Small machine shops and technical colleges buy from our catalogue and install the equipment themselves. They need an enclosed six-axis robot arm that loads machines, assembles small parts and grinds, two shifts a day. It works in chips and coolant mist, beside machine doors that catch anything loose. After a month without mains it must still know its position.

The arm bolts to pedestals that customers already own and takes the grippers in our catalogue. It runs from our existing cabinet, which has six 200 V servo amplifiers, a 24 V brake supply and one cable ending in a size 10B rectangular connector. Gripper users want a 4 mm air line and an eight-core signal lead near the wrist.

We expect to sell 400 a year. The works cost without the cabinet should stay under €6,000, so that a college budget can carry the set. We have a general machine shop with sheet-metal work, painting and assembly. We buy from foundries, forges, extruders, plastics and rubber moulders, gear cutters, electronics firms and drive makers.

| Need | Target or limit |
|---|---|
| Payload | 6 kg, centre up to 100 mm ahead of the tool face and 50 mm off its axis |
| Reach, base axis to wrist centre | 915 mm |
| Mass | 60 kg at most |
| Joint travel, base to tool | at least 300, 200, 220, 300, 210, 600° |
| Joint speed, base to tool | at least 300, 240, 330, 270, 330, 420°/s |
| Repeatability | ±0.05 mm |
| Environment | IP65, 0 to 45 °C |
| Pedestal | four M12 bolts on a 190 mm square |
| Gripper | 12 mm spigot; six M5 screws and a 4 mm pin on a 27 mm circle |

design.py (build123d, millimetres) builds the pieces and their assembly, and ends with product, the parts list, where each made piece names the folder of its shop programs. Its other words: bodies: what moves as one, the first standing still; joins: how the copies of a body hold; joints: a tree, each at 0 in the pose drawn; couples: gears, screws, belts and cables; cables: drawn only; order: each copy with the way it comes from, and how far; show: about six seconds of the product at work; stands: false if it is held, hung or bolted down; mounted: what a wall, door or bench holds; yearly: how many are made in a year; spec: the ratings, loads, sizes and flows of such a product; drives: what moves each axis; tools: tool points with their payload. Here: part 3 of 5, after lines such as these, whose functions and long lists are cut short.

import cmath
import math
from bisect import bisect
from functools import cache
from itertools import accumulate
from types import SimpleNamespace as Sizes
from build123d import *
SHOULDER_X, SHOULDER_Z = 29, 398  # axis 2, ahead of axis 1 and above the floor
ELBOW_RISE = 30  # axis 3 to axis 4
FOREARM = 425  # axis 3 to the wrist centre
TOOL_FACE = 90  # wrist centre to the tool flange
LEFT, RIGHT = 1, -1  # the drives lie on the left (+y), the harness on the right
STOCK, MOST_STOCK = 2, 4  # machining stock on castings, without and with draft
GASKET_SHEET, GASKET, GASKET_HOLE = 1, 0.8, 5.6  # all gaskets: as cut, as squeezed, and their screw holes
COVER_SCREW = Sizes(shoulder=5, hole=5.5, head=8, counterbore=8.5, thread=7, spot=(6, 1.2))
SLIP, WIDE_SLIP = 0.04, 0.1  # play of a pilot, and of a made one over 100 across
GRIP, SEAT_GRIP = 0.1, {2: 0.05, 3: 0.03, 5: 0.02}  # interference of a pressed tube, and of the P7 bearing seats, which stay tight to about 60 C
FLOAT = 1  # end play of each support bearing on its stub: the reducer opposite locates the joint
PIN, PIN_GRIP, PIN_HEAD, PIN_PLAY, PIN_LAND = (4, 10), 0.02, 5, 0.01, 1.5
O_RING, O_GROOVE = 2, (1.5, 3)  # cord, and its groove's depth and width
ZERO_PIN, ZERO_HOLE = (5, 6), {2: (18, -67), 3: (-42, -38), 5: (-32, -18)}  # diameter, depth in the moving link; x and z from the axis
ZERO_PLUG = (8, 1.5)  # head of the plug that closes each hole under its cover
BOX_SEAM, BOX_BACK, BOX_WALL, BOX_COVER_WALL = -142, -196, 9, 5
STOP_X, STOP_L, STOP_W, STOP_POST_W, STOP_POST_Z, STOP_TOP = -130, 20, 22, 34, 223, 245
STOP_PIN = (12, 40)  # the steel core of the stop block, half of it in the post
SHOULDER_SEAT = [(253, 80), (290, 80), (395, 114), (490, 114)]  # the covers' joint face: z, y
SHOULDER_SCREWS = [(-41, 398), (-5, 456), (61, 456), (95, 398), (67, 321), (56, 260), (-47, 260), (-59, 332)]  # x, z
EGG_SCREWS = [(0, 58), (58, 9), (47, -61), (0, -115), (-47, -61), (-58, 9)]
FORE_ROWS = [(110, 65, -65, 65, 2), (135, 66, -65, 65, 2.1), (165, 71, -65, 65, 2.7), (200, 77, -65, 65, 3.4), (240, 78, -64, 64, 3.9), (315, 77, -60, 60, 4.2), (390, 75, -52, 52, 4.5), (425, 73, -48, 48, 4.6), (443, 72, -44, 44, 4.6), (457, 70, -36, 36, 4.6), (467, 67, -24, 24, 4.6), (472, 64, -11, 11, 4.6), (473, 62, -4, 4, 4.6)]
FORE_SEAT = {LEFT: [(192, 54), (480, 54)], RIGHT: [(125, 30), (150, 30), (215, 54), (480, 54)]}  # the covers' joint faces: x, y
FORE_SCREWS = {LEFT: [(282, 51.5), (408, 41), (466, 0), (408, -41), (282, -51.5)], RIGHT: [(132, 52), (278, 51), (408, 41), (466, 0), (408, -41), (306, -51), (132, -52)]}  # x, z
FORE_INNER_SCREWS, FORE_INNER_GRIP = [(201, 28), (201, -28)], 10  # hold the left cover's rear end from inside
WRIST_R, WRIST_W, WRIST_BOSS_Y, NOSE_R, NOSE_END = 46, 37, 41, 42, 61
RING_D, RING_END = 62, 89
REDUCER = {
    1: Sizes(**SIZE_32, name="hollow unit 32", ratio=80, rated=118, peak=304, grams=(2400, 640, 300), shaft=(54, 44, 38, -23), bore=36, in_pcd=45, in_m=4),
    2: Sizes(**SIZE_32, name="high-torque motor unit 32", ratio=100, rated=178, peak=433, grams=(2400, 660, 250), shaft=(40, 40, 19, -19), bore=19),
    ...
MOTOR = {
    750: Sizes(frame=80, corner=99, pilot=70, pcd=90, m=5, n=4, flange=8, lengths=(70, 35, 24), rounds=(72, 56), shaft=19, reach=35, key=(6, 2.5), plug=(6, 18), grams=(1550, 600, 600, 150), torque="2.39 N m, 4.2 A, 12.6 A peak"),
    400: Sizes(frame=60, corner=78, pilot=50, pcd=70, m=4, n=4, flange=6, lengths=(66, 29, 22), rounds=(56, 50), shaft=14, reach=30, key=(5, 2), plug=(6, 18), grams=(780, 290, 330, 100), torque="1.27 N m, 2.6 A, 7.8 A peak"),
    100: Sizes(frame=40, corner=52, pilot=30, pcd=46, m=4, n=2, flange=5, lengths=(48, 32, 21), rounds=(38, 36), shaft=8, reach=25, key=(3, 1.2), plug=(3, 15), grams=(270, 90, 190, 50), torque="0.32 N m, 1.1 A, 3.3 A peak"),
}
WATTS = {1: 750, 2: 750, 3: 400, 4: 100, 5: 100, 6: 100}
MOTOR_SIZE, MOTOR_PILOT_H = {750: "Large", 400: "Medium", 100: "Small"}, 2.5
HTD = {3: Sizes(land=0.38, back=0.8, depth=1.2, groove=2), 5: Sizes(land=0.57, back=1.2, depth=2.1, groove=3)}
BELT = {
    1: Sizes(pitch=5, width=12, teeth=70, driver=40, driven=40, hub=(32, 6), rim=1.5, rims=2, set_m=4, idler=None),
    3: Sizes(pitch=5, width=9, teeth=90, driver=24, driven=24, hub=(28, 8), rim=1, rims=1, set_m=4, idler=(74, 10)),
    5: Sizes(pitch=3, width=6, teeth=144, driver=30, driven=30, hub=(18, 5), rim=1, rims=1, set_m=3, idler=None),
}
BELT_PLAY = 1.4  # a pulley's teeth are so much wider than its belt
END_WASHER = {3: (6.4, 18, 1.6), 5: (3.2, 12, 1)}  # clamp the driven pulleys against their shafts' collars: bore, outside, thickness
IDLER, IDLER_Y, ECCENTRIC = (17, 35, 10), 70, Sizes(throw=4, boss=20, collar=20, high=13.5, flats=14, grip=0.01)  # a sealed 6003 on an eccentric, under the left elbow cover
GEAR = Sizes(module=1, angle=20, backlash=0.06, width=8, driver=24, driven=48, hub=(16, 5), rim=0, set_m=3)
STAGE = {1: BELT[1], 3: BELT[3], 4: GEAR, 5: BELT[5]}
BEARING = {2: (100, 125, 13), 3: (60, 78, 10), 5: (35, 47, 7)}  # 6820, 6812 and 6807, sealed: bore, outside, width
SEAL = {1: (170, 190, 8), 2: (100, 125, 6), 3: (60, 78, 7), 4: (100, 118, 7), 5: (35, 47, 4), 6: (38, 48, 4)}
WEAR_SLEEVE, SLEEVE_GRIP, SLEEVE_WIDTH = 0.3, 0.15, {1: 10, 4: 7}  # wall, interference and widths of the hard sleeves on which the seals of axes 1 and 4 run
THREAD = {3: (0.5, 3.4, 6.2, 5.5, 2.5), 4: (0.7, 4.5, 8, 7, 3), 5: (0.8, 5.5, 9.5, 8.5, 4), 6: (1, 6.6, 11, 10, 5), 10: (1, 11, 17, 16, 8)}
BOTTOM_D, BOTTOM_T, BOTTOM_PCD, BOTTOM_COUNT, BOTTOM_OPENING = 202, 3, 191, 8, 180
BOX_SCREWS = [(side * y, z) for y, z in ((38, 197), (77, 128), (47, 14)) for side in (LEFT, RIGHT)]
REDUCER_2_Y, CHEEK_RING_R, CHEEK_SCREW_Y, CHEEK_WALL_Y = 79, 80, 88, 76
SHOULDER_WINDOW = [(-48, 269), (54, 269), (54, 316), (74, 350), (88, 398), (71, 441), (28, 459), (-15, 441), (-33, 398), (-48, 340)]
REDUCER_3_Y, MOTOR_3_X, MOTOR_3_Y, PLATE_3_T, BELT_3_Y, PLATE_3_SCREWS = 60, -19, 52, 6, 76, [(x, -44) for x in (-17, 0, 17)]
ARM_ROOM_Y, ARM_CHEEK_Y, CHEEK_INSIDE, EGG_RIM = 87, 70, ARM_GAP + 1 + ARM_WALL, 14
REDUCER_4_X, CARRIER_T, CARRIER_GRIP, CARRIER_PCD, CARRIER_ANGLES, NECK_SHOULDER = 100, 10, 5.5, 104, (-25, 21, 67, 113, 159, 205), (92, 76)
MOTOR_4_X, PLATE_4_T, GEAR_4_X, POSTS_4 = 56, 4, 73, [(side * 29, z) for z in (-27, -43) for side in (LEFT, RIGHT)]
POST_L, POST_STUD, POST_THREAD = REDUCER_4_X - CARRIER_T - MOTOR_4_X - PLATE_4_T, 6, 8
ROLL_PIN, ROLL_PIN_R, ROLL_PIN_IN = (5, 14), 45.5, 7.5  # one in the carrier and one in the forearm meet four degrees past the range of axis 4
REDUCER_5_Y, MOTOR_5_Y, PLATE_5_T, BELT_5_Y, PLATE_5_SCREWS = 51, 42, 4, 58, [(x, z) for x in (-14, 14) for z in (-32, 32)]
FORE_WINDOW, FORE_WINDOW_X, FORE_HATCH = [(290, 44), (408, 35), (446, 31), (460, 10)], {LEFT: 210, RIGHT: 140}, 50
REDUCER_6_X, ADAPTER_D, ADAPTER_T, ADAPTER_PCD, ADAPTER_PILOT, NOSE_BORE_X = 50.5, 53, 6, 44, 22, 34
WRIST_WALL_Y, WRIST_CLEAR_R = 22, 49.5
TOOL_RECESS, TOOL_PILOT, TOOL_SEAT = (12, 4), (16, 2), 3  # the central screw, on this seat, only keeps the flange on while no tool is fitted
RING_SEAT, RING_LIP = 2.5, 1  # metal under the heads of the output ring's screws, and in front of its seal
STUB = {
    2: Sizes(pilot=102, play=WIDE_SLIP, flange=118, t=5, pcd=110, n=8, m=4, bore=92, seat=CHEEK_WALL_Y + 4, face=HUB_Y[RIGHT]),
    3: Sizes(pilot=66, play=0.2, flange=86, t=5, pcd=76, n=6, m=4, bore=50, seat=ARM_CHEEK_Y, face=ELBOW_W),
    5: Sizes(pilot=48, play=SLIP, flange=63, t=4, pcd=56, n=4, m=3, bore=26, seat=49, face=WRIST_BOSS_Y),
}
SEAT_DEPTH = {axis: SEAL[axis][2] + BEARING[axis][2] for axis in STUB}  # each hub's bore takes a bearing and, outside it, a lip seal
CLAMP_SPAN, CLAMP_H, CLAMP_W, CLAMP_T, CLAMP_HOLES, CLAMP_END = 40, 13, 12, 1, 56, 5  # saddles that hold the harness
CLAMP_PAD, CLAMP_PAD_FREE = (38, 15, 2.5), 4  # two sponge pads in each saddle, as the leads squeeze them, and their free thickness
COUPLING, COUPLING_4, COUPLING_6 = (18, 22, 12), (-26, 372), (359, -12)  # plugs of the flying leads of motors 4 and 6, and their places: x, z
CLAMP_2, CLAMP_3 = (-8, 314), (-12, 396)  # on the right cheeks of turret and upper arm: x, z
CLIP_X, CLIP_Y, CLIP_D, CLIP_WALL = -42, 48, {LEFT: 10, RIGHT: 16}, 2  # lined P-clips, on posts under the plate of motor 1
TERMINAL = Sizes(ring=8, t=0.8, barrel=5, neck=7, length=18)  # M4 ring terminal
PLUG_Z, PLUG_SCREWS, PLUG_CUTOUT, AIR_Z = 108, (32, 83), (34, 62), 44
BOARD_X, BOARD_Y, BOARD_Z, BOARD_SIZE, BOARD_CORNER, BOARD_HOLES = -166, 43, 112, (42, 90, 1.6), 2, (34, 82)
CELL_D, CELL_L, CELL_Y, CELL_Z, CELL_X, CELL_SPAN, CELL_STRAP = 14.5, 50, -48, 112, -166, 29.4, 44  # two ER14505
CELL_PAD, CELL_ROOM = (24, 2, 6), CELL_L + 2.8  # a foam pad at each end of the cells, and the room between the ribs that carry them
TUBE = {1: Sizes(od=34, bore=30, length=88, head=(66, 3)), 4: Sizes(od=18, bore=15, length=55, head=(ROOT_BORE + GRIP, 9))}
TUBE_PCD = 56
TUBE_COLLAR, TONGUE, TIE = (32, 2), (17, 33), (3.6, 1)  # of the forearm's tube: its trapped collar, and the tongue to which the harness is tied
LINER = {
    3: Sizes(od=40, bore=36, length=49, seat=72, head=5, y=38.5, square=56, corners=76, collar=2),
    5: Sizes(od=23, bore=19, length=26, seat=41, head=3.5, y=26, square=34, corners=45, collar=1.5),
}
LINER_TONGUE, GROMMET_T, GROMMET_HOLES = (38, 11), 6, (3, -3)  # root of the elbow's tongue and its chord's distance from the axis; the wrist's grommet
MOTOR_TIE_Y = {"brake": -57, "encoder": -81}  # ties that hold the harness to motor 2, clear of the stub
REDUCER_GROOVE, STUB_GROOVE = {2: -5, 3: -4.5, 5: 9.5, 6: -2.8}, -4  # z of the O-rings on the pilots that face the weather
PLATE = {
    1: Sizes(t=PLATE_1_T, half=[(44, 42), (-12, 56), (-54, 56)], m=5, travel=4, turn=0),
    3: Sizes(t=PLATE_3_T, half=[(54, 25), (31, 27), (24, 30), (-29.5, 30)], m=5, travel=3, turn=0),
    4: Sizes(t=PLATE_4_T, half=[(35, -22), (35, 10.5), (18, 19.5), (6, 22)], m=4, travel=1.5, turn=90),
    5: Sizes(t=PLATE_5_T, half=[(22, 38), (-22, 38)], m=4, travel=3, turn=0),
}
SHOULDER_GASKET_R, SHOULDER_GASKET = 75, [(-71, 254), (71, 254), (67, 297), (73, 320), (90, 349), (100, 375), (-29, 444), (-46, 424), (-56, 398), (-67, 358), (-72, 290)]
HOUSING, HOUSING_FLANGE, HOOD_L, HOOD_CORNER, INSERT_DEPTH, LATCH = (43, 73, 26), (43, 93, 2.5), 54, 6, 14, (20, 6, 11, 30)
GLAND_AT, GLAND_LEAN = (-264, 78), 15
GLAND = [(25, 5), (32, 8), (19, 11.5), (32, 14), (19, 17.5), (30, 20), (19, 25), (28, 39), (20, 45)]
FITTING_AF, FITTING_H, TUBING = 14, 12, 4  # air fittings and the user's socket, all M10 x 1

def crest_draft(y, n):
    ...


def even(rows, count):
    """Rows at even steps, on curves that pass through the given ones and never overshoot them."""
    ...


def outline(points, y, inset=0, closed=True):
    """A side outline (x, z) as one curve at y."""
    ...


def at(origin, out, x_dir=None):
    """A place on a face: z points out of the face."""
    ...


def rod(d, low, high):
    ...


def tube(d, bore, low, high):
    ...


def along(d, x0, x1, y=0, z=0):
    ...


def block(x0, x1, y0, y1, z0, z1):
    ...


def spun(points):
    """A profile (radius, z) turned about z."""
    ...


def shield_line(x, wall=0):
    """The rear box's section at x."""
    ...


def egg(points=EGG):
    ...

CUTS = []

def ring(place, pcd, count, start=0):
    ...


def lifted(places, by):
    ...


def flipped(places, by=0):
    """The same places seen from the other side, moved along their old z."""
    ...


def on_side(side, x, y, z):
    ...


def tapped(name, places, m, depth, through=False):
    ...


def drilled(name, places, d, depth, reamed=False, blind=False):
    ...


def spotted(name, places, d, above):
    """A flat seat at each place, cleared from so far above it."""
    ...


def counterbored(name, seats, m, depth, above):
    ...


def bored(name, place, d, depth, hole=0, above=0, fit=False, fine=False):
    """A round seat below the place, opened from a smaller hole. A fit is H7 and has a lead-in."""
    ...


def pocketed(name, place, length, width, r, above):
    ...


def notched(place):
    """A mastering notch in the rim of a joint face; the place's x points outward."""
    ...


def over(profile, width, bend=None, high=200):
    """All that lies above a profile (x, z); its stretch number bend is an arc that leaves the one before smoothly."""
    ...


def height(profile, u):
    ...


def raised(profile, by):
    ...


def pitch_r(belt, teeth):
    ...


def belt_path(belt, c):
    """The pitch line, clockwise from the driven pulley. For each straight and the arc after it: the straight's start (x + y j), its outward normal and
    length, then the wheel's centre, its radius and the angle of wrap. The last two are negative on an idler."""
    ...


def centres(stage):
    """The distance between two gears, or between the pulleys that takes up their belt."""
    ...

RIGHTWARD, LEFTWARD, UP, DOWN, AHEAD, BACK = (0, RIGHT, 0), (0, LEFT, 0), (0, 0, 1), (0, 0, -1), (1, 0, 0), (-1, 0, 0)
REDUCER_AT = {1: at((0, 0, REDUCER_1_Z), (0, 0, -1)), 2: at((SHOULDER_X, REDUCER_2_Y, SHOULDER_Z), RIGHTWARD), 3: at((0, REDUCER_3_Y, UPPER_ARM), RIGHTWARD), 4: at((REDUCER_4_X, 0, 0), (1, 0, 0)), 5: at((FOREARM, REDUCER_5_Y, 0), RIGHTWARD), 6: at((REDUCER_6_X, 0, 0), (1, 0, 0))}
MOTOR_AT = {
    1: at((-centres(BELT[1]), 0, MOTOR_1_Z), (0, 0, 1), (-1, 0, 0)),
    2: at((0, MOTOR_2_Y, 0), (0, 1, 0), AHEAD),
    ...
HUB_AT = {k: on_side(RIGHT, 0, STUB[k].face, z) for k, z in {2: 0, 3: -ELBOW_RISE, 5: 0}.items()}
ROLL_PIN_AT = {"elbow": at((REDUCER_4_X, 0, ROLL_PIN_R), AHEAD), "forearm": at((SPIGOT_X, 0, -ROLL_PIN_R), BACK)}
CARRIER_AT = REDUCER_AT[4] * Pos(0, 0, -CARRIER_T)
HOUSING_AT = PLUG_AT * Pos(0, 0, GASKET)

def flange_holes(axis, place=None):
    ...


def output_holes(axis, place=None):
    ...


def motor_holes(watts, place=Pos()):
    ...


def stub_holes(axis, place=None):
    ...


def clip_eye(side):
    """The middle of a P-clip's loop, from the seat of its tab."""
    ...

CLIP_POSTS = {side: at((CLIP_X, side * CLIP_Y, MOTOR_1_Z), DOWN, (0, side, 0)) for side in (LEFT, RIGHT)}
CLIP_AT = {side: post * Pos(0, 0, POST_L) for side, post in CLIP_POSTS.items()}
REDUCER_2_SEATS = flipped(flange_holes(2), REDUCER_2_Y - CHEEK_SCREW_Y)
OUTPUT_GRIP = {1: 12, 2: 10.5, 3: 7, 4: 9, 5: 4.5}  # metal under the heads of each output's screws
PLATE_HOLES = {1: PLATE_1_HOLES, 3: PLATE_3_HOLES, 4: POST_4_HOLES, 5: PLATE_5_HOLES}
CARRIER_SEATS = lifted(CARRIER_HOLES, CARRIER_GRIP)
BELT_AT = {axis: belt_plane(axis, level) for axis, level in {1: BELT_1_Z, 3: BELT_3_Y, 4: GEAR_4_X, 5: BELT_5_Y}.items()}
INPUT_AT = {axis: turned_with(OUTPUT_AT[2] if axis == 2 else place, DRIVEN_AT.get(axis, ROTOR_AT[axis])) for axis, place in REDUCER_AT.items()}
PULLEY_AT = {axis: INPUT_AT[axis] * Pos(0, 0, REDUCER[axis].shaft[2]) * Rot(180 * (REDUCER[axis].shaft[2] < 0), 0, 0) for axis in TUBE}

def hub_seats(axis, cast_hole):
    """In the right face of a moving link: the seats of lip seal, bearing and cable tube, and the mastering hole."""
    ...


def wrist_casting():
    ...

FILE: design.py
def make_wrist_body():
    outside, room = wrist_casting()
    five, six, hole, nose = REDUCER[5], REDUCER[6], LINER[5].seat - 2 * STOCK, at((NOSE_END, 0, 0), AHEAD)
    output, left = REDUCER_5_Y - five.out_z, lambda y: on_side(LEFT, 0, y, 0)
    with BuildPart() as wrist:
        add(outside - room)
        bored("left face", left(WRIST_W), 2 * WRIST_CLEAR_R, 0, 18, NOSE_R + MOST_STOCK - WRIST_W)
        bored("room for reducer 5", left(WRIST_W), five.body + 2, WRIST_W - output - 2.5, 18)
        bored("pilot of output 5", left(output + 2.5), five.out_d, 2.5, 18, fit=True)
        drilled("output screws", flipped(output_holes(5)), THREAD[five.out_m][1], output - WRIST_WALL_Y)
        bored("right face", HUB_AT[5], 2 * WRIST_CLEAR_R, 0, hole, STOCK + 1)
        hub_seats(5, hole)
        spotted("heads of the output screws", lifted(output_holes(5), OUTPUT_GRIP[5]), THREAD[five.out_m][2], 6)
        bored("end of the nose", nose, 2 * NOSE_R + 2, 0, six.od - 2 * STOCK, MOST_STOCK)
        bored("seat of reducer 6", nose, six.od + 0.2, NOSE_END - REDUCER_6_X, six.body - 3)
        bored("pilot of reducer 6", REDUCER_AT[6], six.body, REDUCER_6_X - NOSE_BORE_X, six.body - 3, fit=True)
        tapped("reducer 6 screws", flange_holes(6), six.m, 8)
    return wrist.part


# ================================================================ turned pieces
def contour(z, steps, sign, edge):
    """Steps (diameter, z of their end) as points (radius, z), with each outside corner chamfered."""
    points = []
    for k, (d, end) in enumerate(steps):
        opens, closes = (not 0 <= j < len(steps) or sign * (d - steps[j][0]) > 0 for j in (k - 1, k + 1))
        points += [(d / 2 - sign * edge, z), (d / 2, z + edge)] if opens else [(d / 2, z)]
        points += [(d / 2, end - edge), (d / 2 - sign * edge, end)] if closes else [(d / 2, end)]
        z = end
    return points


def half_section(z, outer, inner, edge=0.5):
    """The section of a turned piece that starts at z, from the steps of its outside and of its bore."""
    outside, inside = contour(z, outer, 1, edge), contour(z, inner, -1, edge) if inner else [(0, z), (0, outer[-1][1])]
    CUTS.append(Sizes(kind="turn", outside=outside, inside=inside))
    return Face(Wire.make_polygon([(r, 0, z) for r, z in outside + inside[::-1]]))


def o_groove(pilot, z):
    deep, wide = O_GROOVE
    return rod(pilot + 1, z - wide / 2, z + wide / 2) - rod(pilot - 2 * deep, z - wide, z + wide)


def stub_grooves(axis):
    """Diameter and z of a stub's two O-rings: the one in the journal keeps the floating bearing from creeping."""
    stub, (journal, _, width) = STUB[axis], BEARING[axis]
    return {"journal": (journal, stub.face - stub.seat - SEAT_DEPTH[axis] + width / 2), "stub": (stub.pilot, STUB_GROOVE)}


def make_stub(axis):
    """Carries the bearing opposite a reducer, is the track of its lip seal, and passes the harness. Its steel is bought at 30 HRC, and its journal is plunge ground"""
    stub, journal = STUB[axis], BEARING[axis][0]
    wall = stub.seat - stub.face
    with BuildPart() as piece:
        revolve(half_section(-wall - SEAT_DEPTH[axis], [(journal - SLIP, FLOAT - wall), (stub.pilot - stub.play, 0), (stub.flange, stub.t)], [(stub.bore, stub.t)], 0.4), Axis.Z)
        add([o_groove(*groove) for groove in stub_grooves(axis).values()], mode=Mode.SUBTRACT)
        drilled("screws", stub_holes(axis, Pos(0, 0, stub.t)), THREAD[stub.m][1], stub.t)
    return piece.part


def make_shoulder_stub():
    return make_stub(2)


def make_elbow_stub():
    return make_stub(3)


def make_wrist_stub():
    return make_stub(5)


def make_base_cable_tube():
    """Lines the spinning bore of reducer 1"""
    size = TUBE[1]
    with BuildPart() as piece:
        revolve(half_section(-size.length, [(size.od, 0), size.head], [(size.bore, size.head[1])]), Axis.Z)
        drilled("screws", ring(Pos(0, 0, size.head[1]), TUBE_PCD, 4), THREAD[3][1], size.head[1])
    return piece.part


def make_forearm_cable_tube():
    """Lines the spinning bore of reducer 4, and holds the harness on its tongue"""
    size, (root, tip) = TUBE[4], TONGUE
    with BuildPart() as piece:
        revolve(half_section(-size.length, [(size.od, 0), TUBE_COLLAR, size.head, (size.od, tip)], [(size.bore, tip)], 0.4), Axis.Z)
        pocketed("half the end, which leaves the tongue", Pos(0, size.od / 3, root), size.od + 10, 2 * size.od / 3, 4, tip - root + 0.5)
    return piece.part


def make_cable_liner(axis):
    """Turns with its link inside the stub, so that no lead slides on steel. Its head centres it, and its square collar holds it, also when the cold has shrunk it.
    The elbow's ends in a tongue, to which the harness is tied"""
    size, (root, chord) = LINER[axis], LINER_TONGUE
    under, room = size.head - size.collar, 14  # the collar's underside, and the cutter's room beside each flat
    with BuildPart() as piece:
        revolve(half_section(0, [(size.seat + GRIP, under), (size.corners, size.head), (size.od, size.length)], [(size.bore, size.length)]), Axis.Z)
        pocketed("flats of the collar", [place * Rot(0, 0, 90) for place in ring(Pos(0, 0, under - 0.2), size.square + room, 4)], size.square + room, room, 6, size.collar + 1)
        if axis == 3:
            width = size.od / 2 + 2 + chord
            pocketed("most of the end, which leaves the tongue", Pos(0, width / 2 - chord, root), size.od + 10, width, 4, size.length - root + 0.5)
    return piece.part


def make_elbow_cable_tube():
    return make_cable_liner(3)


def make_wrist_cable_tube():
    return make_cable_liner(5)


def make_idler_eccentric():
    """Turned by its flats about its screw, it moves the idler 8 mm and takes up 2 mm of belt 3. The bearing is captive between its collar and the arm's boss"""
    seat, top = BELT_3_Y - IDLER_Y + IDLER[2] / 2, ECCENTRIC.high
    with BuildPart() as piece:
        revolve(half_section(0, [(IDLER[0] + ECCENTRIC.grip, seat), (ECCENTRIC.collar, top)], [], 0.3), Axis.Z)
        drilled("screw", Pos(-ECCENTRIC.throw, 0, top), THREAD[5][1], top)
        pocketed("flats", [Pos(0, side * (ECCENTRIC.flats / 2 + 4), seat - 0.5) for side in (1, -1)], 24, 8, 3, top - seat + 1)
    return piece.part


def gear_teeth(teeth, low, high):
    """A spur gear's body with involute teeth; the first stands on +x."""
    m, pressure = GEAR.module, math.radians(GEAR.angle)
    r = m * teeth / 2
    base, root, tip = r * math.cos(pressure), r - 1.25 * m, r + m
    involute = lambda a: math.tan(a) - a
    half = lambda radius: (math.pi * m / 2 - GEAR.backlash) / (2 * r) + involute(pressure) - involute(math.acos(min(base / radius, 1)))
    edges, start = [], max(base, root)
    for k in range(teeth):
        spot = lambda radius, angle: (radius * math.cos(angle + k * math.tau / teeth), radius * math.sin(angle + k * math.tau / teeth), low)
        for side in (1, -1):
            edges.append(Edge.make_three_point_arc(*(spot(radius, side * half(radius)) for radius in (start, r, tip))))
            edges += [Edge.make_line(*(spot(radius, side * half(radius)) for radius in (root, start)))] if start > root else []
        edges.append(Edge.make_three_point_arc(spot(tip, -half(tip)), spot(tip, 0), spot(tip, half(tip))))
        edges.append(Edge.make_three_point_arc(spot(root, half(root)), spot(root, math.pi / teeth), spot(root, math.tau / teeth - half(root))))
    return Solid.extrude(Face(Wire.combine(edges)[0]), (0, 0, high - low))


def tooth_width(stage):
    return stage.width + (0 if stage is GEAR else BELT_PLAY)


def tip_r(belt, teeth):
    return pitch_r(belt, teeth) - HTD[belt.pitch].land

def grooves(belt, teeth, low, high):
    """A pulley's round-bottomed grooves; the first lies on +x."""
    form = HTD[belt.pitch]
    with BuildSketch(Plane.XY.offset(low)) as slots:
        with PolarLocations(tip_r(belt, teeth) - form.depth + form.groove, teeth):
            SlotOverall(2 * form.groove, form.groove)
    return [Solid.extrude(slot, (0, 0, high - low)) for slot in slots.sketch.faces()]


def hollow_pulley_face(axis):
    """Where the teeth begin and end, from the end of the reducer's shaft."""
    middle, half = (PULLEY_AT[axis].inverse() * BELT_AT[axis]).position.Z, tooth_width(STAGE[axis]) / 2
    return round(middle - half, 2), round(middle + half, 2)


def make_hollow_pulley(axis):
    """Sits on the end of a hollow reducer's input shaft"""
    belt, unit, (low, high) = BELT[axis], REDUCER[axis], hollow_pulley_face(axis)
    tip = round(2 * tip_r(belt, belt.driven), 2)
    with BuildPart() as pulley:
        revolve(half_section(-2, [(math.ceil(tip) + 5, low), (tip, high)], [(unit.shaft[0], 0), (unit.bore, high)], 0.3), Axis.Z)
        drilled("screws", ring(Pos(0, 0, high), unit.in_pcd, 4, 45), THREAD[unit.in_m][1], high + 2)
        add(grooves(belt, belt.driven, low, high), mode=Mode.SUBTRACT)
    return pulley.part


def make_base_pulley():
    return make_hollow_pulley(1)


def make_forearm_gear():
    """Sits on the end of reducer 4's hollow input shaft"""
    unit, high = REDUCER[4], hollow_pulley_face(4)[1]
    with BuildPart() as wheel:
        revolve(half_section(-2, [(GEAR.module * (GEAR.driven + 2), high)], [(unit.shaft[0], 0), (unit.bore, high)], 0.3), Axis.Z)
        drilled("screws", ring(Pos(0, 0, high), unit.in_pcd, 4, 45), THREAD[unit.in_m][1], high + 2)
        add(gear_teeth(GEAR.driven, -3, high + 1), mode=Mode.INTERSECT)
    return wheel.part


def make_carrier():
    """Holds reducer and motor of axis 4 as one unit"""
    unit, front = REDUCER[4], Pos(0, 0, CARRIER_T)
    with BuildPart() as carrier:
        revolve(half_section(0, [(SEAL[4][1] - WIDE_SLIP, CARRIER_T)], [(unit.body, CARRIER_T)]), Axis.Z)
        tapped("reducer screws", flange_holes(4, front), unit.m, CARRIER_T, through=True)
        tapped("posts of the motor", [front * Pos(y, z, 0) for y, z in POSTS_4], 4, CARRIER_T, through=True)
        counterbored("screws", [CARRIER_AT.inverse() * seat for seat in CARRIER_SEATS], 4, CARRIER_GRIP, CARRIER_T - CARRIER_GRIP)
        drilled("stop pin of axis 4", CARRIER_AT.inverse() * ROLL_PIN_AT["elbow"], ROLL_PIN[0], ROLL_PIN_IN + 0.6, reamed=True, blind=True)
    return carrier.part


def make_motor_adapter():
    """Joins motor 6 to its reducer"""
    motor, back = MOTOR[WATTS[6]], Rot(180, 0, 0)
    with BuildPart() as adapter:
        revolve(half_section(0, [(ADAPTER_D, ADAPTER_T), (ADAPTER_PILOT - SLIP, ADAPTER_T + 1.5)], [(motor.pilot, MOTOR_PILOT_H + 0.5), (motor.shaft + 6, ADAPTER_T + 1.5)], 0.3), Axis.Z)
        tapped("motor screws", flipped(motor_holes(WATTS[6])), motor.m, ADAPTER_T, through=True)
        counterbored("screws", ring(Pos(0, 0, ADAPTER_T / 2) * back, ADAPTER_PCD, 4), 3, ADAPTER_T / 2, ADAPTER_T / 2)
    return adapter.part


def make_output_ring():
    """The bright ring on the wrist: it clamps reducer 6 and carries its lip seal."""
    unit, (shaft, seal, _) = REDUCER[6], SEAL[6]
    flange, end = NOSE_END - REDUCER_6_X, RING_END - REDUCER_6_X
    with BuildPart() as piece:
        revolve(half_section(unit.flange, [(unit.od, flange), (RING_D, end)], [(unit.body, unit.out_z - unit.rise + 0.5), (seal, end - RING_LIP), (shaft + 1, end)], 0.4), Axis.Z)
        counterbored("screws", flange_holes(6, Pos(0, 0, unit.flange + RING_SEAT)), unit.m, RING_SEAT, flange - unit.flange - RING_SEAT)
        notched(Rot(0, 0, 90) * Pos(RING_D / 2, 0, end))
    return piece.part


def make_tool_flange():
    """Piloted on reducer 6's output, and driven by the pin that is pressed into its back. The front of the pin's hole takes the tool's own pin"""
    unit, (recess, deep) = REDUCER[6], TOOL_RECESS
    thick = TOOL_FACE - REDUCER_6_X - unit.out_z
    with BuildPart() as flange:
        revolve(half_section(-TOOL_PILOT[1], [(TOOL_PILOT[0] - SLIP / 2, 0), (SEAL[6][0], thick)], [], 0.3), Axis.Z)
        counterbored("central screw", Pos(0, 0, TOOL_SEAT), 5, TOOL_SEAT + TOOL_PILOT[1], thick - TOOL_SEAT)
        bored("recess that centres the tool", Pos(0, 0, thick), recess, deep, THREAD[5][2], fit=True)
        drilled("tool screws", ring(Pos(0, 0, thick), unit.out_pcd, unit.out_n), THREAD[unit.out_m][1], thick)
        drilled("pin", Pos(0, unit.out_pcd / 2, thick), PIN[0], thick + 1, reamed=True)
    return flange.part


def make_stop_block():
    """A buffer of 90 Shore A, pushed onto the stop pin. The turret's lug meets it two degrees past the range of axis 1."""
    with BuildPart() as stop:
        Box(STOP_L, STOP_W, STOP_TOP - STOP_POST_Z, align=(Align.CENTER, Align.CENTER, Align.MIN))
        fillet(stop.edges().filter_by_position(Axis.Z, 1, STOP_TOP), 1)
        Cylinder(STOP_PIN[0] / 2 - GRIP, STOP_PIN[1] / 2, align=(Align.CENTER, Align.CENTER, Align.MIN), mode=Mode.SUBTRACT)
    return stop.part


# ================================================================ pieces cut from sheet
def plate_slots(axis):
    return [(MOTOR_AT[axis].inverse() * hole).position for hole in PLATE_HOLES[axis]]


def make_motor_plate(axis):
    """Slides in its slots to tension the belt, or to set the gears' mesh"""
    plate, motor = PLATE[axis], MOTOR[WATTS[axis]]
    other = [(-x, y) if plate.turn else (x, -y) for x, y in plate.half[::-1]]
    with BuildPart() as piece:
        with BuildSketch() as blank:
            make_face(Wire.make_polygon(plate.half + other).edges())
            fillet(blank.vertices(), 3)
            Circle(motor.pilot / 2 + 0.15, mode=Mode.SUBTRACT)
            with Locations([(spot.X, spot.Y) for spot in plate_slots(axis)]):
                SlotCenterToCenter(plate.travel, THREAD[plate.m][1], rotation=plate.turn, mode=Mode.SUBTRACT)
        extrude(amount=plate.t, dir=UP)
        tapped("motor screws", motor_holes(WATTS[axis], Pos(0, 0, plate.t)), motor.m, plate.t, through=True)
        if axis == 1:
            tapped("posts of the clips", flipped([MOTOR_AT[1].inverse() * post for post in CLIP_POSTS.values()], -plate.t), 4, plate.t, through=True)
    return piece.part


def make_base_motor_plate():
    return make_motor_plate(1)


def make_arm_motor_plate():
    return make_motor_plate(3)


def make_elbow_motor_plate():
    return make_motor_plate(4)


def make_forearm_motor_plate():
    return make_motor_plate(5)


def bottom_disc(thickness, opening, hole):
    with BuildPart() as disc:
        with BuildSketch():
            Circle(BOTTOM_D / 2)
            if opening:
                Circle(opening / 2, mode=Mode.SUBTRACT)
            with PolarLocations(BOTTOM_PCD / 2, BOTTOM_COUNT, 180 / BOTTOM_COUNT):
                Circle(hole / 2, mode=Mode.SUBTRACT)
        extrude(amount=thickness)
    return disc.part


def make_bottom_plate():
    return bottom_disc(BOTTOM_T, 0, COVER_SCREW.hole)


def make_bottom_gasket():
    return bottom_disc(GASKET_SHEET, BOTTOM_OPENING, GASKET_HOLE)


def saddle(span, high, holes):
    """A strap bent to a hat, with a screw hole in each foot."""
    side, top, end = span / 2 + CLAMP_T / 2, high + CLAMP_T / 2, holes / 2 + CLAMP_END
    half = [(side, top), (side, CLAMP_T / 2), (end, CLAMP_T / 2)]
    with BuildPart() as strap:
        with BuildSketch(Plane.XZ):
            with BuildLine():
                FilletPolyline(*[(-x, z) for x, z in half[::-1]], *half, radius=1.5 * CLAMP_T)
                offset(amount=CLAMP_T / 2, kind=Kind.INTERSECTION)
            make_face()
            Rectangle(2 * end, 4 * top, mode=Mode.INTERSECT)
        extrude(amount=CLAMP_W / 2, both=True)
        with GridLocations(holes, 0, 2, 1):
            Hole(THREAD[4][1] / 2)
    return strap.part


def make_harness_clamp():
    return saddle(CLAMP_SPAN, CLAMP_H, CLAMP_HOLES)


def make_cell_strap():
    return saddle(CELL_SPAN, CELL_D, CELL_STRAP)


def gasket_face(outer, inner, screws, r=0):
    """A gasket seen square on, from its two outlines."""
    with BuildSketch() as face:
        add(Face(outer))
        add(Face(inner), mode=Mode.SUBTRACT)
        if r:  # an ear round each screw
            with Locations(screws):
                Circle(r)
            add(Face(outer), mode=Mode.INTERSECT)
        with Locations(screws):
            Circle(GASKET_HOLE / 2, mode=Mode.SUBTRACT)
    return face.face()


def rounded(points, r):
    face = Face(Wire.make_polygon(points))
    return face.fillet_2d(r, face.vertices()).outer_wire()


def laid(face, seat):
    """A gasket that follows a joint face (x, height), whose bends lie along y."""
    run = [(seat[0][0] - 20, seat[0][1]), *seat[1:]]
    with BuildPart() as gasket:
        extrude(face, amount=200, dir=UP)
        add(over(run, (-150, 150)), mode=Mode.INTERSECT)
        add(over(raised(run, GASKET_SHEET), (-150, 150)), mode=Mode.SUBTRACT)
    return gasket.part


def shoulder_gasket_face(side):
    """It runs out to the cover's rim, and is cut back wherever a seat or a counterbore is sunk in the joint face."""
    seen = lambda points: [(z, side * x) for x, z in points]
    seat = REDUCER[2].body if side == LEFT else STUB[2].flange + 1
    with BuildSketch() as face:
        add(Face(rounded(seen(SHOULDER_GASKET[::-side]), 6)))
        with Locations(seen([(SHOULDER_X, SHOULDER_Z)])):
            Circle(SHOULDER_GASKET_R)
        add(gasket_face(face.face().outer_wire(), rounded(seen(SHOULDER_WINDOW), 10), seen(SHOULDER_SCREWS)), mode=Mode.REPLACE)
        with Locations(seen([(SHOULDER_X, SHOULDER_Z)])):
            Circle(seat / 2, mode=Mode.SUBTRACT)
        if side == LEFT:
            with Locations(seen([(hole.position.X, hole.position.Z) for hole in REDUCER_2_SEATS])):
                Circle(THREAD[REDUCER[2].m][2] / 2, mode=Mode.SUBTRACT)
    return face.face()


def make_left_shoulder_gasket():
    return laid(shoulder_gasket_face(LEFT), SHOULDER_SEAT)


def make_right_shoulder_gasket():
    return laid(shoulder_gasket_face(RIGHT), SHOULDER_SEAT)


def forearm_gasket_face(side):
    """It ends just inside the forearm's skin."""
    seat, start = FORE_SEAT[side], FORE_SEAT[side][0][0] + 1
    rows = [row for row in even(FORE_ROWS, 26) if row[0] > start + 5][:-1]
    edge = [(x - 0.5 * (x > FOREARM), top * (1 - ((height(seat, x) + GASKET) / half) ** n) ** (1 / n) - crest_draft(half, n) - 0.3) for x, half, _, top, n in rows]
    line = [(start, edge[0][1]), *edge]
    outer = Wire([Edge.make_spline([Vector(x, z) for x, z in line] + [Vector(x, -z) for x, z in line[::-1]]), Edge.make_line((start, -line[0][1]), line[0])])
    half = [(FORE_WINDOW_X[side], FORE_WINDOW[0][1]), *FORE_WINDOW]
    return gasket_face(outer, rounded([(x, -z) for x, z in half] + half[::-1], 8), [(x, -side * z) for x, z in FORE_SCREWS[side] + FORE_INNER_SCREWS * (side == LEFT)])


def make_left_forearm_gasket():
    with BuildPart() as gasket:
        extrude(forearm_gasket_face(LEFT), amount=GASKET_SHEET, dir=UP)
    return gasket.part


def make_right_forearm_gasket():
    return laid(forearm_gasket_face(RIGHT), FORE_SEAT[RIGHT])


def make_elbow_gasket():
    outer, inner = (Wire([outline(egg(), 0, inset)]).rotate(Axis.X, -90) for inset in (0.5, EGG_RIM))
    with BuildPart() as gasket:
        extrude(gasket_face(outer, inner, EGG_SCREWS), amount=GASKET_SHEET, dir=UP)
    return gasket.part


def make_rear_gasket():
    outer, inner = (at((0, 0, 0), AHEAD).inverse() * shield_line(0, wall) for wall in (0.5, BOX_WALL))
    with BuildPart() as gasket:
        extrude(gasket_face(outer, inner, BOX_SCREWS, 6), amount=GASKET_SHEET, dir=UP)
    return gasket.part


def make_encoder_board():
    """Joins the six encoders to the main connector and to the cells"""
    with BuildPart() as board:
        with BuildSketch():
            RectangleRounded(*BOARD_SIZE[:2], BOARD_CORNER)
            with GridLocations(*BOARD_HOLES, 2, 2):
                Circle(1.6, mode=Mode.SUBTRACT)
        extrude(amount=BOARD_SIZE[2])
    return board.part


# ================================================================ bought pieces
def hexagon(af, low, high):
    return Solid.extrude(Face(Wire.make_polygon([(af / math.sqrt(3) * math.cos(k * math.pi / 3), af / math.sqrt(3) * math.sin(k * math.pi / 3), low) for k in range(6)])), (0, 0, high - low))


def key(shaft, size, low, high, play=0):
    """A DIN 6885 key on +x, h9 wide, or with play its keyway, which is D10."""
    return block(0, shaft / 2 + size[1] + 3 * play, -size[0] / 2 - play, size[0] / 2 + play, low, high)


@cache
def make_screw(standard, m, length):
    head, af = THREAD[m][3:]
    with BuildPart() as screw:
        if standard == "ISO4762":
            top = m
            add(spun([(0, 0), (head / 2, 0), (head / 2, 0.9 * m), (head / 2 - 0.1 * m, m), (0, m)]))
        elif standard == "ISO7380":
            top, af = 0.55 * m, af - 0.5
            add(spun([(0, 0), (0.95 * m, 0), (0.95 * m, 0.1 * m), (0.72 * m, 0.4 * m), (0.45 * m, top), (0, top)]))
        else:
            top, af = 0, m / 2
        add(rod(m, -length, 0))
        add(hexagon(af, top - 0.45 * m, top), mode=Mode.SUBTRACT)
    return screw.part


@cache
def make_cover_screw(top, m, length):
    """A socket shoulder screw, by its head's height and its shoulder's length."""
    r = COVER_SCREW.head / 2
    with BuildPart() as screw:
        add([spun([(0, 0), (r, 0), (r, top - 0.4), (r - 0.4, top), (0, top)]), rod(COVER_SCREW.shoulder, -length, 0), rod(m, -length - COVER_SCREW.thread, -length)])
        add(hexagon(2.5, top - 2, top), mode=Mode.SUBTRACT)
    return screw.part


def make_end_washer(axis):
    bore, outside, thickness = END_WASHER[axis]
    with BuildPart() as washer:
        add(tube(outside, bore, 0, thickness))
    return washer.part


def make_pin(d, length):
    with BuildPart() as pin:
        Cylinder(d / 2, length, align=(Align.CENTER, Align.CENTER, Align.MIN))
        chamfer(pin.edges().filter_by(GeomType.CIRCLE), 0.4)
    return pin.part


def make_drive_pin():
    """Its shoulder lies at z = 0. Its head bears only on two lands, along x, and is relieved toward the flange's pilot"""
    d, half = PIN_HEAD, PIN[1] / 2
    with BuildPart() as pin:
        revolve(half_section(-half, [(d - PIN_PLAY, half)], [], 0.4), Axis.Z)
        with BuildSketch():
            Polygon((d / 2, -PIN_LAND / 2), (d / 2, PIN_LAND / 2), (0, 0.4 * d), (-d / 2, PIN_LAND / 2), (-d / 2, -PIN_LAND / 2), (0, -0.4 * d), align=None)
        extrude(amount=-half, mode=Mode.INTERSECT)
        revolve(half_section(0, [(PIN[0] + PIN_GRIP, half)], [], 0.4), Axis.Z)
    return pin.part


def make_post():
    with BuildPart() as post:
        add([hexagon(7, 0, POST_L), rod(4, -POST_STUD, 0)])
        add(rod(4, POST_L - POST_THREAD, POST_L), mode=Mode.SUBTRACT)
    return post.part


def reducer_taps(axis):
    """The threads of a reducer's housing, output and input: places, size and depth."""
    unit, back = REDUCER[axis], Pos(0, 0, -REDUCER[axis].depth) * Rot(180, 0, 0)
    housing = {1: (ring(back, TUBE_PCD, 4), 3, 7), 2: (flipped(flange_holes(2, Pos())), unit.m, unit.flange), 6: (ring(back, ADAPTER_PCD, 4), 3, 6.5)}
    end = Pos(0, 0, unit.shaft[2]) * Rot(180 * (unit.shaft[2] < 0), 0, 0)
    shaft = (ring(end, unit.in_pcd, 4, 45), unit.in_m, 2 * unit.in_m + 3) if axis in TUBE else ([end], unit.in_m, 2 * unit.in_m + 3) if axis in END_WASHER else ([], 0, 0)
    centre = [Pos(0, 0, unit.out_z - TOOL_PILOT[1] - 0.5)] * (axis == 6)
    return housing.get(axis, ([], 0, 0)), (output_holes(axis, Pos()) + centre, unit.out_m, 1.5 * unit.out_m + 3 * (axis != 6)), shaft


def tap_holes(places, m, depth):
    add([place * rod(m, -depth, 0) for place in places], mode=Mode.SUBTRACT) if places else None


def reducer_shaft(axis, play=0):
    """The wave generator with its shaft, or with play the room for it."""
    unit, (end_d, inside_d, driven, inner) = REDUCER[axis], REDUCER[axis].shaft
    way = math.copysign(1, driven - inner)
    shoulder = driven - way * 13 if unit.bore else -unit.depth + 1
    spans = [(end_d, driven + way * play, shoulder - way * play), (inside_d, shoulder + way * play, inner - way * play)]
    return rod(spans[0][0] + 2 * play, *sorted(spans[0][1:])) + rod(spans[1][0] + 2 * play, *sorted(spans[1][1:]))


def output_back(axis):
    return REDUCER[axis].out_z - reducer_taps(axis)[1][2] - 3 - 0.5 * (axis == 6)


def make_reducer_housing(axis):
    """Circular spline and the outer ring of the crossed roller bearing."""
    unit = REDUCER[axis]
    steps = [(unit.body - SLIP, 0)] * bool(unit.depth) + [(unit.od, unit.flange), (unit.body - SLIP, unit.out_z - unit.rise)]
    with BuildPart() as housing:
        revolve(half_section(-unit.depth, steps, []), Axis.Z)
        add([rod(unit.out_d + 0.4, output_back(axis) - 0.3, unit.out_z), reducer_shaft(axis, 0.3)], mode=Mode.SUBTRACT)
        if axis in TUBE or axis == 6:
            add(rod(ADAPTER_PILOT if axis == 6 else unit.bore, -unit.depth, 3 - unit.depth), mode=Mode.SUBTRACT)
        if axis != 2:
            add([hole * rod(THREAD[unit.m][1], 0, unit.flange) for hole in flange_holes(axis, Pos())], mode=Mode.SUBTRACT)
        if axis in REDUCER_GROOVE:
            add(o_groove(unit.body, REDUCER_GROOVE[axis]), mode=Mode.SUBTRACT)
        tap_holes(*reducer_taps(axis)[0])
    return housing.part


def make_reducer_output(axis):
    """Flexspline and the inner ring of the crossed roller bearing."""
    unit = REDUCER[axis]
    with BuildPart() as output:
        revolve(half_section(output_back(axis), [(unit.out_d - SLIP, unit.out_z)], []), Axis.Z)
        add(reducer_shaft(axis, 0.3), mode=Mode.SUBTRACT)
        if axis in (2, 4):
            add(rod(unit.shaft[1] + 0.6, 0, unit.out_z), mode=Mode.SUBTRACT)
        if axis == 6:
            tap_holes([Pos(0, unit.out_pcd / 2, unit.out_z)], PIN_HEAD, PIN[1] / 2 + 0.5)
            tap_holes([Pos(0, 0, unit.out_z)], TOOL_PILOT[0], TOOL_PILOT[1] + 0.5)
        tap_holes(*reducer_taps(axis)[1])
    return output.part


def make_reducer_input(axis):
    unit, motor = REDUCER[axis], MOTOR[WATTS[axis]]
    with BuildPart() as shaft:
        add(reducer_shaft(axis))
        if unit.bore:
            add(rod(unit.bore, -50, 50), mode=Mode.SUBTRACT)
        if axis in (2, 6):
            add(key(motor.shaft, motor.key, -50, 50, 0.02), mode=Mode.SUBTRACT)
        elif not unit.bore:
            collar = (INPUT_AT[axis].inverse() * BELT_AT[axis]).position.Z + tooth_width(BELT[axis]) / 2
            add([key(motor.shaft, motor.key, unit.shaft[2] + 0.5, collar), rod(motor.shaft + 4, collar, -unit.depth - 0.3)])
        tap_holes(*reducer_taps(axis)[2])
    return shaft.part


def motor_plugs(watts):
    """The middles of the power plug and of the encoder plug, on their outer faces."""
    motor = MOTOR[watts]
    stator, brake, _ = motor.lengths
    return Vector(motor.frame / 2 + motor.plug[0], 0, 10 - stator), Vector(motor.rounds[1] / 2 + motor.plug[0] + 1, 0, -stator - brake - 6)


def rotor_core(watts, play=0):
    motor = MOTOR[watts]
    stator, brake, _ = motor.lengths
    return rod(motor.shaft + 2 * play, -stator - brake - 8 - play, motor.reach) + rod(0.55 * motor.frame + 2 * play, 10 - stator - play, play - motor.flange - 6)


def make_stator(watts):
    motor, plug = MOTOR[watts], motor_plugs(watts)[0]
    with BuildPart() as stator:
        with BuildSketch():
            Rectangle(motor.frame, motor.frame)
            Circle(motor.corner / 2, mode=Mode.INTERSECT)
        extrude(amount=-motor.lengths[0])
        add([corner * block(-THREAD[motor.m][2] / 2, 20, -20, 20, -200, -motor.flange) for corner in ring(Pos(), motor.pcd, 4, 45)], mode=Mode.SUBTRACT)
        add(rod(motor.pilot - SLIP, 0, MOTOR_PILOT_H))
        add(block(0, plug.X, -motor.plug[1] / 2, motor.plug[1] / 2, plug.Z - 7, plug.Z + 7))
        add([rotor_core(watts, 0.3), *(hole * rod(THREAD[motor.m][1], -motor.flange, 0) for hole in motor_holes(watts))], mode=Mode.SUBTRACT)
    return stator.part


def make_rotor(watts):
    motor = MOTOR[watts]
    with BuildPart() as rotor:
        add([rotor_core(watts), key(motor.shaft, motor.key, 7, motor.reach - 1)])
    return rotor.part


def make_brake(watts):
    motor = MOTOR[watts]
    with BuildPart() as brake:
        add(rod(motor.rounds[0], -sum(motor.lengths[:2]), -motor.lengths[0]) - rotor_core(watts, 0.3))
    return brake.part


def make_encoder(watts):
    motor, plug = MOTOR[watts], motor_plugs(watts)[1]
    with BuildPart() as encoder:
        add(rod(motor.rounds[1], -sum(motor.lengths), -sum(motor.lengths[:2])))
        fillet(encoder.edges().sort_by(Axis.Z)[0], 3)
        add(block(0, plug.X, -5, 5, plug.Z - 4, plug.Z + 4))
        add(rotor_core(watts, 0.3), mode=Mode.SUBTRACT)
    return encoder.part


def set_screw_seat(axis):
    """Where the set screw of a motor's pulley or pinion bears on the key."""
    stage, motor = STAGE[axis], MOTOR[WATTS[axis]]
    return at((motor.shaft / 2 + motor.key[1], 0, -(tooth_width(stage) + stage.hub[1]) / 2 - stage.rim), AHEAD)


def make_pulley(axis, driven=False):
    """z = 0 is the middle of the teeth; the hub, and a single rim, lie below. A driven pulley has no hub, and motor 4 has a pinion."""
    stage, motor = STAGE[axis], MOTOR[WATTS[axis]]
    half = tooth_width(stage) / 2
    with BuildPart() as pulley:
        if stage is GEAR:
            add(gear_teeth(GEAR.driver, -half, half))
        else:
            teeth = stage.driven if driven else stage.driver
            tip = 2 * tip_r(stage, teeth)
            add(rod(tip, -half, half) - grooves(stage, teeth, -half, half))
            add([rod(tip + 5, -half - stage.rim, -half), rod(tip + 5, half, half + stage.rim)][: stage.rims])
        if not driven:
            add(rod(stage.hub[0], -half - stage.rim - stage.hub[1], -half - stage.rim))
            add(set_screw_seat(axis) * rod(stage.set_m, 0, 20), mode=Mode.SUBTRACT)
        add([rod(motor.shaft, -50, 50), key(motor.shaft, motor.key, -50, 50, 0.02)], mode=Mode.SUBTRACT)
    return pulley.part


def belt_point(path, s, h):
    """The point that lies s along the pitch line and h outside it."""
    for start, normal, run, centre, r, wrap in path * 2:
        if s < run + r * wrap:
            point = start + cmath.rect(1, normal) * complex(h, -s) if s < run else centre + cmath.rect(r + h, normal - (s - run) / r)
            return point.real, point.imag
        s -= run + r * wrap


def make_belt(axis):
    belt, form, path = BELT[axis], HTD[BELT[axis].pitch], belt_path(BELT[axis], centres(BELT[axis]))
    flank = [(form.groove / 2 - 0.1, -form.land), (form.groove / 5, 0.15 - form.land - form.depth)]
    teeth = [belt_point(path, (k + 0.5) * belt.pitch + u, h) for k in range(belt.teeth) for u, h in [(-u, h) for u, h in flank] + flank[::-1]]
    with BuildPart() as loop:
        with BuildLine() as back:
            for s, (_, _, run, _, r, wrap) in zip(accumulate((run + r * wrap for _, _, run, _, r, wrap in path), initial=0), path):
                Line(*(belt_point(path, s + u, form.back) for u in (0, run)))
                ThreePointArc(*(belt_point(path, s + run + r * wrap * share, form.back) for share in (0, 0.5, 1)))
        extrude(Pos(0, 0, -belt.width / 2) * Face(back.wire(), [Wire.make_polygon(teeth)]), amount=belt.width, dir=UP)
    return loop.part


def make_inner_ring(bore, outside, width):
    with BuildPart() as inner:
        revolve(half_section(-width, [(bore + 0.3 * (outside - bore), 0)], [(bore, 0)], 0.3), Axis.Z)
    return inner.part


def make_outer_ring(bore, outside, width):
    """With the balls and both seals."""
    race = outside - 0.3 * (outside - bore)
    with BuildPart() as outer:
        revolve(half_section(-width, [(outside, 0)], [(race, 0)], 0.3), Axis.Z)
        add(tube(race + 1, bore + 0.3 * (outside - bore) + 0.2, 0.5 - width, -0.5))
    return outer.part


def make_lip_seal(axis):
    """Its dust lip lies on z = 0, toward the weather, and grease is packed between the two lips.
    It is drawn as fitted, without the oversize of its rim and the undersize of its lips"""
    shaft, outside, width = SEAL[axis]
    r, room = shaft / 2, (outside - shaft) / 2
    shape = [(0.93, 0), (1, 0.1), (1, 0.9), (0.93, 1), (0.75, 1), (0.72, 0.28), (0.3, 0.28), (0.3, 0.95), (0.2, 0.95), (0, 0.65), (0.18, 0.3), (0, 0.08), (0.06, 0)]
    with BuildPart() as seal:
        add(spun([(r + a * room, b * width) for a, b in shape]))
    return seal.part


def make_wear_sleeve(axis):
    """Pressed onto its casting as far as the shoulder, on z = 0; it ends at the spigot's lead-in."""
    r, length = SEAL[axis][0] / 2, SLEEVE_WIDTH[axis]
    with BuildPart() as sleeve:
        add(spun([(r - WEAR_SLEEVE, 0), (r, 0), (r, length - 0.5), (r - WEAR_SLEEVE / 2, length), (r - WEAR_SLEEVE, length)]))
    return sleeve.part


def make_o_ring(pilot):
    with BuildPart() as seal:
        Torus(pilot / 2 - O_GROOVE[0] + O_RING / 2, O_RING / 2)
    return seal.part


def make_connector_gasket():
    with BuildPart() as gasket:
        with BuildSketch():
            RectangleRounded(*HOUSING_FLANGE[:2], 4)
            RectangleRounded(*PLUG_CUTOUT, 4, mode=Mode.SUBTRACT)
            with GridLocations(*PLUG_SCREWS, 2, 2):
                Circle(THREAD[4][1] / 2, mode=Mode.SUBTRACT)
        extrude(amount=GASKET_SHEET)
    return gasket.part


def hood_shell(low, high):
    with BuildSketch(Plane.XY.offset(low)) as plan:
        Rectangle(*HOUSING[:2])
        chamfer(plan.vertices(), HOOD_CORNER)
    return Solid.extrude(plan.sketch.face(), (0, 0, high - low))


def make_connector_housing():
    """Size 10B, with its insert and the two latches."""
    wide, high, near, far = LATCH
    with BuildPart() as housing:
        with BuildSketch():
            RectangleRounded(*HOUSING_FLANGE[:2], 4)
            with GridLocations(*PLUG_SCREWS, 2, 2):
                Circle(THREAD[4][1] / 2, mode=Mode.SUBTRACT)
        extrude(amount=HOUSING_FLANGE[2])
        add(hood_shell(0, HOUSING[2]))
        with BuildSketch():
            RectangleRounded(PLUG_CUTOUT[0] - 1, PLUG_CUTOUT[1] - 1, 4)
        extrude(amount=-INSERT_DEPTH - GASKET)
        for end in (1, -1):
            add(block(-wide / 2, wide / 2, end * HOUSING[1] / 2, end * (HOUSING[1] / 2 + high - 2), HOUSING_FLANGE[2], far))
            add(block(-wide / 2, wide / 2, end * HOUSING[1] / 2, end * (HOUSING[1] / 2 + high), near + 4, far - 5))
    return housing.part


def make_connector_hood():
    """With the gland for the cabinet's cable."""
    end, gland = HOUSING[2] + HOOD_L, HOUSING_AT.inverse() * Pos(GLAND_AT[0], 0, GLAND_AT[1]) * Rot(0, 180 + GLAND_LEAN, 0)
    with BuildPart() as hood:
        add(hood_shell(HOUSING[2], end))
        fillet(hood.faces().sort_by(Axis.Z)[-1].edges(), 2)
        add(block(-12, 12, 0, HOUSING[1] / 2 + 4, end - 16, end - 2))
        add(gland * Solid.revolve(half_section(-4, GLAND, [], 1), 360, Axis.Z))
    return hood.part


def make_air_fitting():
    """A push-in bulkhead union."""
    with BuildPart() as fitting:
        add([hexagon(FITTING_AF, 0, 4), rod(11, 4, FITTING_H), rod(10, -FITTING_H, 0)])
        add(rod(TUBING, -FITTING_H, FITTING_H), mode=Mode.SUBTRACT)
    return fitting.part


def make_user_socket():
    with BuildPart() as socket:
        add([hexagon(FITTING_AF, 0, 3), rod(12, 3, FITTING_H - 1), rod(10, -FITTING_H, 0)])
        add([pin * rod(1, 4, FITTING_H) for pin in ring(Pos(), 5.5, 8)], mode=Mode.SUBTRACT)
    return socket.part


def make_hatch_plug():
    """Closes the hole through which the screws of output 4 are reached"""
    r = FORE_HATCH / 2
    with BuildPart() as plug:
        add(spun([(0, 2), (r + 2, 2), (r + 3, 0), (r + 0.2, 0), (r + 0.2, -6), (r + 1, -6.5), (r - 1, -9), (r - 3, -9), (r - 3, 0), (0, 0)]))
    return plug.part


def make_clip(side):
    """A rubber-lined P-clip; its tab lies on z = 0."""
    eye = clip_eye(side) * Rot(90, 0, 0)
    with BuildPart() as clip:
        add([block(-5, eye.position.X, -CLAMP_W / 2, CLAMP_W / 2, 0, CLIP_WALL), eye * rod(CLIP_D[side] + 2 * CLIP_WALL - 0.2, -CLAMP_W / 2, CLAMP_W / 2)])
        add([eye * rod(CLIP_D[side], -CLAMP_W, CLAMP_W), rod(THREAD[4][1], 0, CLIP_WALL)], mode=Mode.SUBTRACT)
    return clip.part


def make_terminal():
    size = TERMINAL
    with BuildPart() as terminal:
        add([rod(size.ring, 0, size.t), block(0, size.neck + 2, -2, 2, 0, size.t), along(size.barrel, size.neck, size.length, z=size.barrel / 2 + 0.1)])
        add(rod(THREAD[4][1], 0, size.t), mode=Mode.SUBTRACT)
    return terminal.part


def make_cable_tie(r, chord, top):
    """Drawn tight round a tongue of radius r, whose edges lie chord below the axis, and over the harness that lies in it up to top."""
    wide, thick = TIE
    with BuildPart() as tie:
        with BuildSketch():
            for grown, mode in ((thick, Mode.ADD), (0, Mode.SUBTRACT)):
                edge, level = math.sqrt((r + grown) ** 2 - (chord - grown * bool(chord)) ** 2), grown * bool(chord) - chord
                with BuildLine(mode=Mode.PRIVATE) as loop:
                    ThreePointArc((-edge, level), (0, -r - grown), (edge, level))
                    ThreePointArc((edge, level), (0, top + grown), (-edge, level))
                add(Face(loop.wire()), mode=mode)
        extrude(amount=wide / 2, both=True)
        add(block(-2.5, 2.5, -r - 0.5, -r - 5, -3, 3))
    return tie.part


def make_motor_tie(r, leads):
    """Drawn tight round a round part of motor 2 and the leads (diameter, angle from +y) that lie on it."""
    wide, thick = TIE
    rounds = [(0j, r), *((cmath.rect(r + d / 2, math.radians(90 - angle)), d / 2) for d, angle in leads)]
    with BuildPart() as tie:
        with BuildSketch():
            for grown, mode in ((thick, Mode.ADD), (0, Mode.SUBTRACT)):
                with BuildLine(mode=Mode.PRIVATE) as loop:
                    for (c, size), (n0, n1), (following, next_size) in taut(rounds):
                        ends = [c + cmath.rect(size + grown, n) for n in (n0, (n0 + n1) / 2, n1)] + [following + cmath.rect(next_size + grown, n1)]
                        ThreePointArc(*((p.real, p.imag) for p in ends[:3]))
                        Line(*((p.real, p.imag) for p in ends[2:]))
                add(Face(loop.wire()), mode=mode)
        extrude(amount=wide / 2, both=True)
        add(block(-2.5, 2.5, -r - 0.5, -r - 5, -3, 3))
    return tie.part


def taut(rounds):
    """The circles (centre, radius) that a band round them all touches, clockwise: each with the normals at which it is met and left, and the next."""
    outermost = [max(rounds, key=lambda o: (o[0] * cmath.rect(1, math.radians(90 + k))).real + o[1]) for k in range(360)]
    touched = [o for k, o in enumerate(outermost) if o != outermost[k - 1]]
    pairs = list(zip(touched, touched[1:] + touched[:1]))
    normals = [cmath.phase(q - p) + math.acos((a - b) / abs(q - p)) for (p, a), (q, b) in pairs]
    return [(here, (normals[k - 1], normals[k - 1] - (normals[k - 1] - normals[k]) % math.tau), following) for k, (here, following) in enumerate(pairs)]


def make_clamp_pad():
    with BuildPart() as pad:
        Box(*CLAMP_PAD, align=(Align.CENTER, Align.CENTER, Align.MIN))
    return pad.part


def make_grommet():
    """Slit to its two holes; it grips motor 6's leads in the mouth of the wrist's cable tube."""
    with BuildPart() as grommet:
        add(rod(LINER[5].bore + 4 * GRIP, -GROMMET_T, 0))
        add([Pos(x, 0, 0) * rod(LEADS[lead][0], -GROMMET_T, 0) for x, lead in zip(GROMMET_HOLES, ("encoder 6", "power 6"))], mode=Mode.SUBTRACT)
    return grommet.part

def make_coupling():
    """Plug and socket, mated and latched, on their base. The leads run along y."""
    wide, long, high = COUPLING
    with BuildPart() as coupling:
        Box(wide, long, high, align=(Align.CENTER, Align.CENTER, Align.MIN))
        chamfer(coupling.edges().filter_by(Axis.Y).group_by(Axis.Z)[-1], 1)
        add(block(-2.5, 2.5, -7, 4, high, high + 1.5))
    return coupling.part


def make_zero_plug():
    with BuildPart() as plug:
        add([rod(ZERO_PLUG[0], 0, ZERO_PLUG[1]), rod(ZERO_PIN[0] + 4 * GRIP, -ZERO_PIN[1], 0)])
    return plug.part


def make_cell():
    with BuildPart() as cell:
        Cylinder(CELL_D / 2, CELL_L)
        fillet(cell.edges().filter_by(GeomType.CIRCLE), 1)
    return cell.part


def make_cell_pad():
    with BuildPart() as pad:
        Box(*CELL_PAD, align=(Align.CENTER, Align.MAX, Align.MIN))
    return pad.part


# ================================================================ harness
# Each lead: its diameter, and its place in the bundle where that is round, flat under a clamp, spread round motor 2 (in degrees), slim, and in a clip.
LEADS = {
    "power 2": (6, (8, -4), (15.4, 0), 90, None, (3.1, -3.8)),
    "power 3": (6, (-5, -4), (-7.1, 0), -7, None, (-3.1, -3.8)),
    "power 4": (4, (-10.5, -3), (-16.3, -2), -32, (8.6, 1), (-5.8, 0.5)),
    "power 5": (4, (1.5, -7.5), (2.1, -2), 13.5, (-2.2, -3.7), (0, 0.4)),
    "power 6": (4, (4.5, -11), (6.2, -2), 26.5, (2.2, -3.7), (5.8, 0.5)),
    "user": (4, (1.5, -2.5), (2.1, 2), 20, (2.2, 3.7), (4, 4.2)),
    "air": (TUBING, (-2.5, -10), (-2, -2), 1, (-4.3, 0), (-4, 4.2)),
    "earth": (3.5, (12, 0.5), (21, 0), None, None, (0, 5.5)),
    "bond": (3, (-11, 1.5), (-12.2, -2), -20, (0, 0), (0, 0)),
    "encoder 2": (3.5, (8, 3), (10.3, 2), 90, None, (0, -3.25)),
    "encoder 3": (3.5, (-5, 3), (-12.2, 2), -14.7, None, (3.1, -1)),
    "encoder 4": (3.5, (-9, 5), (-16.3, 2), -25.7, (-8.6, 2), (-3.1, -1)),
    "encoder 5": (3.5, (-0.5, 4), (-2, 2), 7.3, (-2.2, 3.7), (-1.9, 2.6)),
    "encoder 6": (3.5, (4, 5), (6.2, 2), 33, (4.3, 0), (1.9, 2.6)),
}
ROUND, FLAT, SPREAD, SLIM, CLIPPED = 1, 2, 3, 4, 5
BRAKE_R, ENCODER_R = (d / 2 for d in MOTOR[WATTS[2]].rounds)
TIED = [(lead[0], lead[SPREAD]) for name, lead in LEADS.items() if name not in ("earth", "encoder 2")]
CLAMP_2_Y, CLAMP_3_Y = (-seat - CLAMP_H / 2 for seat in (CHEEK_WALL_Y, ARM_CHEEK_Y))
# Stations of the bundle: link, middle, heading, its form, and the way that its width lies.
# Behind the clips every lead hangs in a service loop, so that the rear cover draws off 80 mm before anything is unplugged.
SERVICE_LOOP = {
    RIGHT: [((-146, -20, 78), (1, -1, -3)), ((-104, -44, 32), (4, -1, 0)), ((-76, -56, 70), (1, -1, 5))],
    LEFT: [((-134, 48, 66), (1, 0, -4)), ((-102, 48, 30), AHEAD), ((-76, 56, 72), (1, 1, 6))],
}
CLIP_EYE = {side: (place * clip_eye(side)).position for side, place in CLIP_AT.items()}
PAST_MOTOR_1 = {side: [("base", middle, heading, CLIPPED, (heading[2], 0, -heading[0])) for middle, heading in SERVICE_LOOP[side] + [(eye + (x, 0, 0), AHEAD) for x in (-CLAMP_W / 2, CLAMP_W / 2)]] for side, eye in CLIP_EYE.items()}
TO_SHOULDER = [
    ("base", (0, 0, 145), UP, ROUND), ("turret", (0, 0, 236), UP, ROUND), ("turret", (-2, -32, 263), RIGHTWARD, FLAT), ("turret", (-5, -61, 273.5), (0, -4, 3), FLAT),
    ("turret", (CLAMP_2[0], CLAMP_2_Y, CLAMP_2[1] - 8), UP, FLAT), ("turret", (CLAMP_2[0], CLAMP_2_Y, CLAMP_2[1] + 6), UP, FLAT), ("turret", (-4, -99, 346), (1, -5, 5), FLAT),
]
TO_MOTOR_2 = [("turret", (18, -113, 384), (3, -1, 4), FLAT)]
ON_BRAKE = [("upper arm", (0, y, BRAKE_R), LEFTWARD, SPREAD) for y in (-86, MOTOR_TIE_Y["brake"] + 2)]
UP_ARM = [
    ("upper arm", (0, -114, 10), UP, SPREAD), *ON_BRAKE, ("upper arm", (0, -28, 44.5), (0, 5, 3), SPREAD), ("upper arm", (0, 3, 61), (0, 2, 1), SPREAD), ("upper arm", (-2, 22, 92), UP, SPREAD),
    ("upper arm", (-18, -34, 175), (0, -2, 5), FLAT),
]
TO_COUPLING_4 = [("upper arm", (-16, -70, 262), (0, -1, 5), FLAT), ("upper arm", (CLAMP_3[0], CLAMP_3_Y, 325), UP, FLAT), ("upper arm", (CLAMP_3[0], CLAMP_3_Y, COUPLING_4[1] - COUPLING[1] / 2), UP, FLAT)]
TO_ELBOW = [
    *(("upper arm", (CLAMP_3[0], CLAMP_3_Y, z), UP, FLAT) for z in (COUPLING_4[1] + COUPLING[1] / 2, CLAMP_3[1] + 6)), ("upper arm", (-4, -107, 451), UP, SLIM),
    *(("elbow", (0, y, 11.5 - ELBOW_RISE), LEFTWARD, SLIM) for y in (-86, -78)),
]
